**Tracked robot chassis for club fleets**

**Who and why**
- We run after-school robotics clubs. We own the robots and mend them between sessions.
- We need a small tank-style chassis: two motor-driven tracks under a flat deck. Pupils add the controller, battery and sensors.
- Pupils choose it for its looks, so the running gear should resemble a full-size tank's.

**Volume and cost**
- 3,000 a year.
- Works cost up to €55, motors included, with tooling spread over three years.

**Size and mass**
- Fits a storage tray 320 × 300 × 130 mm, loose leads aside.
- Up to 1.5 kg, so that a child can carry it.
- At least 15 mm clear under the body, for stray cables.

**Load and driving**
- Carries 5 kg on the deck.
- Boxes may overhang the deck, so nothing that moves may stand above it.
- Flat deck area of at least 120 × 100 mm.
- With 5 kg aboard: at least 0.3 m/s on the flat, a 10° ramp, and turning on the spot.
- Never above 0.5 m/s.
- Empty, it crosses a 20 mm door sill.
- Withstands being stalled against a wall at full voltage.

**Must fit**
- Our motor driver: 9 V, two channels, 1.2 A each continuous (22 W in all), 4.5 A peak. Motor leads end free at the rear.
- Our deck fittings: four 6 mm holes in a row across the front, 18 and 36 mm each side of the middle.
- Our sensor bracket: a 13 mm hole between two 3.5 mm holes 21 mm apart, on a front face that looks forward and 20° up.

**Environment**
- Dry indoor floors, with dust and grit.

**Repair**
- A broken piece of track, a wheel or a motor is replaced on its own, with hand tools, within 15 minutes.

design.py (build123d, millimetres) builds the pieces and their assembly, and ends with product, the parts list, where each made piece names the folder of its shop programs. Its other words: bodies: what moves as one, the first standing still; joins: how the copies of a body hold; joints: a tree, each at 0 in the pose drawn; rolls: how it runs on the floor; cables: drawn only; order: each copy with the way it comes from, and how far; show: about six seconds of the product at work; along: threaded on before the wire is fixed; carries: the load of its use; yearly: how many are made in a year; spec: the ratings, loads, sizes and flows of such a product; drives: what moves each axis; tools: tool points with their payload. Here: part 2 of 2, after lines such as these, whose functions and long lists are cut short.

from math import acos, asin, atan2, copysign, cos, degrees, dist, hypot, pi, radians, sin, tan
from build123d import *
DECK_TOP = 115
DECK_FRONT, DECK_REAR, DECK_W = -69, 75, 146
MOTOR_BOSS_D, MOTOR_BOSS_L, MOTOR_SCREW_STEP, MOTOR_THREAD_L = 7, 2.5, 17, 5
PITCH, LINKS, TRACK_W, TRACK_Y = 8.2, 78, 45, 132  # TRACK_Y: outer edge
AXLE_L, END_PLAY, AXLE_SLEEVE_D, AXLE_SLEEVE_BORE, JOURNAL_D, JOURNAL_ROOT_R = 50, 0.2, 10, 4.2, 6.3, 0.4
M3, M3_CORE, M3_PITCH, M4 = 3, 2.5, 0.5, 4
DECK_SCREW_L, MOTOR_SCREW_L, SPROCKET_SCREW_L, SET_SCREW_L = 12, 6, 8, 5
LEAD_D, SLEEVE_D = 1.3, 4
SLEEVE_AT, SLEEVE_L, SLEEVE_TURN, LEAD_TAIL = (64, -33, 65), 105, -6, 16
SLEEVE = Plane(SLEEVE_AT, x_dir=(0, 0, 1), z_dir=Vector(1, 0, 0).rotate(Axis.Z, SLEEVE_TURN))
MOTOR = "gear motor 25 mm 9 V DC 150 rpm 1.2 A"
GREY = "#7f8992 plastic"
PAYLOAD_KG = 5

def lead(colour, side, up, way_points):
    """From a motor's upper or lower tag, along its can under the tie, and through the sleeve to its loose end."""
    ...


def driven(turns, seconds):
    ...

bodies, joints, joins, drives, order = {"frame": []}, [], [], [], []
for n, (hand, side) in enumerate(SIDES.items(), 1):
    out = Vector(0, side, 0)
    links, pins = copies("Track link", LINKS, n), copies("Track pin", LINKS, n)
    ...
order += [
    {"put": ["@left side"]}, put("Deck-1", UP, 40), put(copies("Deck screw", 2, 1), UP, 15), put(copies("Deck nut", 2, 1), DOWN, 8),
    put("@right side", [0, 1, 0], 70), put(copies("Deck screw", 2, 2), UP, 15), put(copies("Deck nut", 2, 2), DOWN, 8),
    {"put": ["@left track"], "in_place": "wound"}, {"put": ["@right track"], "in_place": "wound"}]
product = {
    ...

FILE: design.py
    "pieces": {
        "Deck": {"folder": "deck", "material": "aluminium 5052-H32", "finish": "aluminium"},
        "Left plate": {"folder": "left_plate", "material": "aluminium 5052-H32", "finish": "aluminium"},
        "Right plate": {"folder": "right_plate", "material": "aluminium 5052-H32", "finish": "aluminium"},
        "Track link": {"folder": "track_link", "material": "acetal (POM)", "finish": "#242424 plastic"},
        "Track pin": {"folder": "track_pin", "material": "stainless steel 304", "finish": "blackened steel"},
        "Outer disc": {"folder": "outer_disc", "material": "ABS", "finish": GREY},
        "Inner disc": {"folder": "inner_disc", "material": "ABS", "finish": "black plastic"},
        "Outer tyre": {"folder": "outer_tyre", "material": "rubber NR", "finish": "#38352f rubber"},
        "Inner tyre": {"folder": "inner_tyre", "material": "rubber NR", "finish": "black rubber"},
        "Axle sleeve": {"folder": "axle_sleeve", "material": "free-cutting steel 11SMnPb30", "finish": "blackened steel"},
        "Outer sprocket": {"folder": "outer_sprocket", "material": "ABS", "finish": GREY},
        "Inner sprocket": {"folder": "inner_sprocket", "material": "ABS", "finish": GREY},
        "Hub cap": {"folder": "hub_cap", "material": "ABS", "finish": GREY},
        "Coupling": {"folder": "coupling", "material": "aluminium 6061-T6", "finish": "aluminium"},
        "Gear motor": {"bought": MOTOR, "finish": "zinc steel", "material": "steel", "grams": 98, "threads": [
            {"male": False, "d": M3, "pitch": M3_PITCH, "from": [x, 0, 0], "to": [x, 0, -MOTOR_THREAD_L]} for x in (-MOTOR_SCREW_STEP / 2, MOTOR_SCREW_STEP / 2)]},
        "Motor shaft": {"bought": MOTOR, "finish": "steel", "material": "steel", "grams": 2.1},
        "Capacitor": {"bought": "ceramic disc capacitor 100 nF 50 V", "finish": "#c98a3c plastic", "grams": 0.15},
        "Cable tie": {"bought": "cable tie 2.5 x 150", "finish": "black plastic", "material": "PA6", "grams": 0.3},
        "Motor screw": {"bought": f"ISO7380 M3x{MOTOR_SCREW_L}", "finish": "stainless steel"},
        "Set screw": {"bought": f"ISO4026 M3x{SET_SCREW_L}", "finish": "blackened steel"},
        "Sprocket screw": {"bought": f"ISO4762 M3x{SPROCKET_SCREW_L}"},
        "Sprocket washer": {"bought": "wide washer ISO 7093 M3", "finish": "zinc steel", "material": "steel", "grams": 0.35},
        "Axle screw": {"bought": f"ISO4762 M4x{AXLE_L}", "finish": "blackened steel"},
        "Axle washer": {"bought": "small washer ISO 7092 M4", "finish": "blackened steel", "material": "steel", "grams": 0.14},
        "Lock nut": {"bought": "ISO10511 M4"},
        "Deck screw": {"bought": f"ISO7380 M3x{DECK_SCREW_L}", "finish": "stainless steel"},
        "Deck nut": {"bought": "ISO10511 M3"}},
    "bodies": bodies,
    "joins": joins,
    "joints": joints,
    "drives": drives,
    "tools": [{"on": "Deck-1", "at": [(DECK_FRONT + DECK_REAR) / 2, 0, DECK_TOP], "payload_kg": PAYLOAD_KG}],
    "carries": [{"on": ["Deck-1"], "newtons": round(9.81 * PAYLOAD_KG)}],
    "rolls": {"along": [-1, 0, 0], "wheels": []},  # it runs on its tracks, and no wheel touches the floor
    # The chassis is sold bare. One rail: 9 V from the buyer's battery, fuse, switch and two-channel H-bridge, 1.2 A a channel and 4.5 A at stall.
    # Each motor has a red and a black 22 AWG lead to its channel. There are no brakes, encoders or sensors; the buyer's switch cuts both drives.
    "cables": [
        lead("red", -1, 1, [((24, -32, 73), (1, -0.15, -0.3))]),
        lead("black", -1, -1, [((24, -33, 63), (1, -0.15, 0))]),
        lead("red", 1, 1, [((7, 28, 75), (0.4, -1, -0.3)), ((16, 2, 68), (0.4, -1, -0.2)), ((29, -24, 67), (1, -0.8, 0))]),
        lead("black", 1, -1, [((5, 26, 71), (0.2, -1, -0.3)), ((19, -3, 64), (1, -0.45, 0)), ((42, -20, 64), (1, -1, 0))]),
        {"d": SLEEVE_D, "finish": "clear", "through": [["frame", SLEEVE.origin + SLEEVE.z_dir * along, SLEEVE.z_dir] for along in (0, SLEEVE_L)]}],  # the sleeve round all four
    "order": order,
    "show": [driven(0.5, 1.5), driven(3, 2), driven(0, 2.5)],
    "spec": {"size": [288, 2 * TRACK_Y, 117], "grams": 1390, "volts": 9, "watts": 22,
             "loads": [{"joint": drive["joint"], "newton_metres": drive["peak"]} for drive in drives]},
}
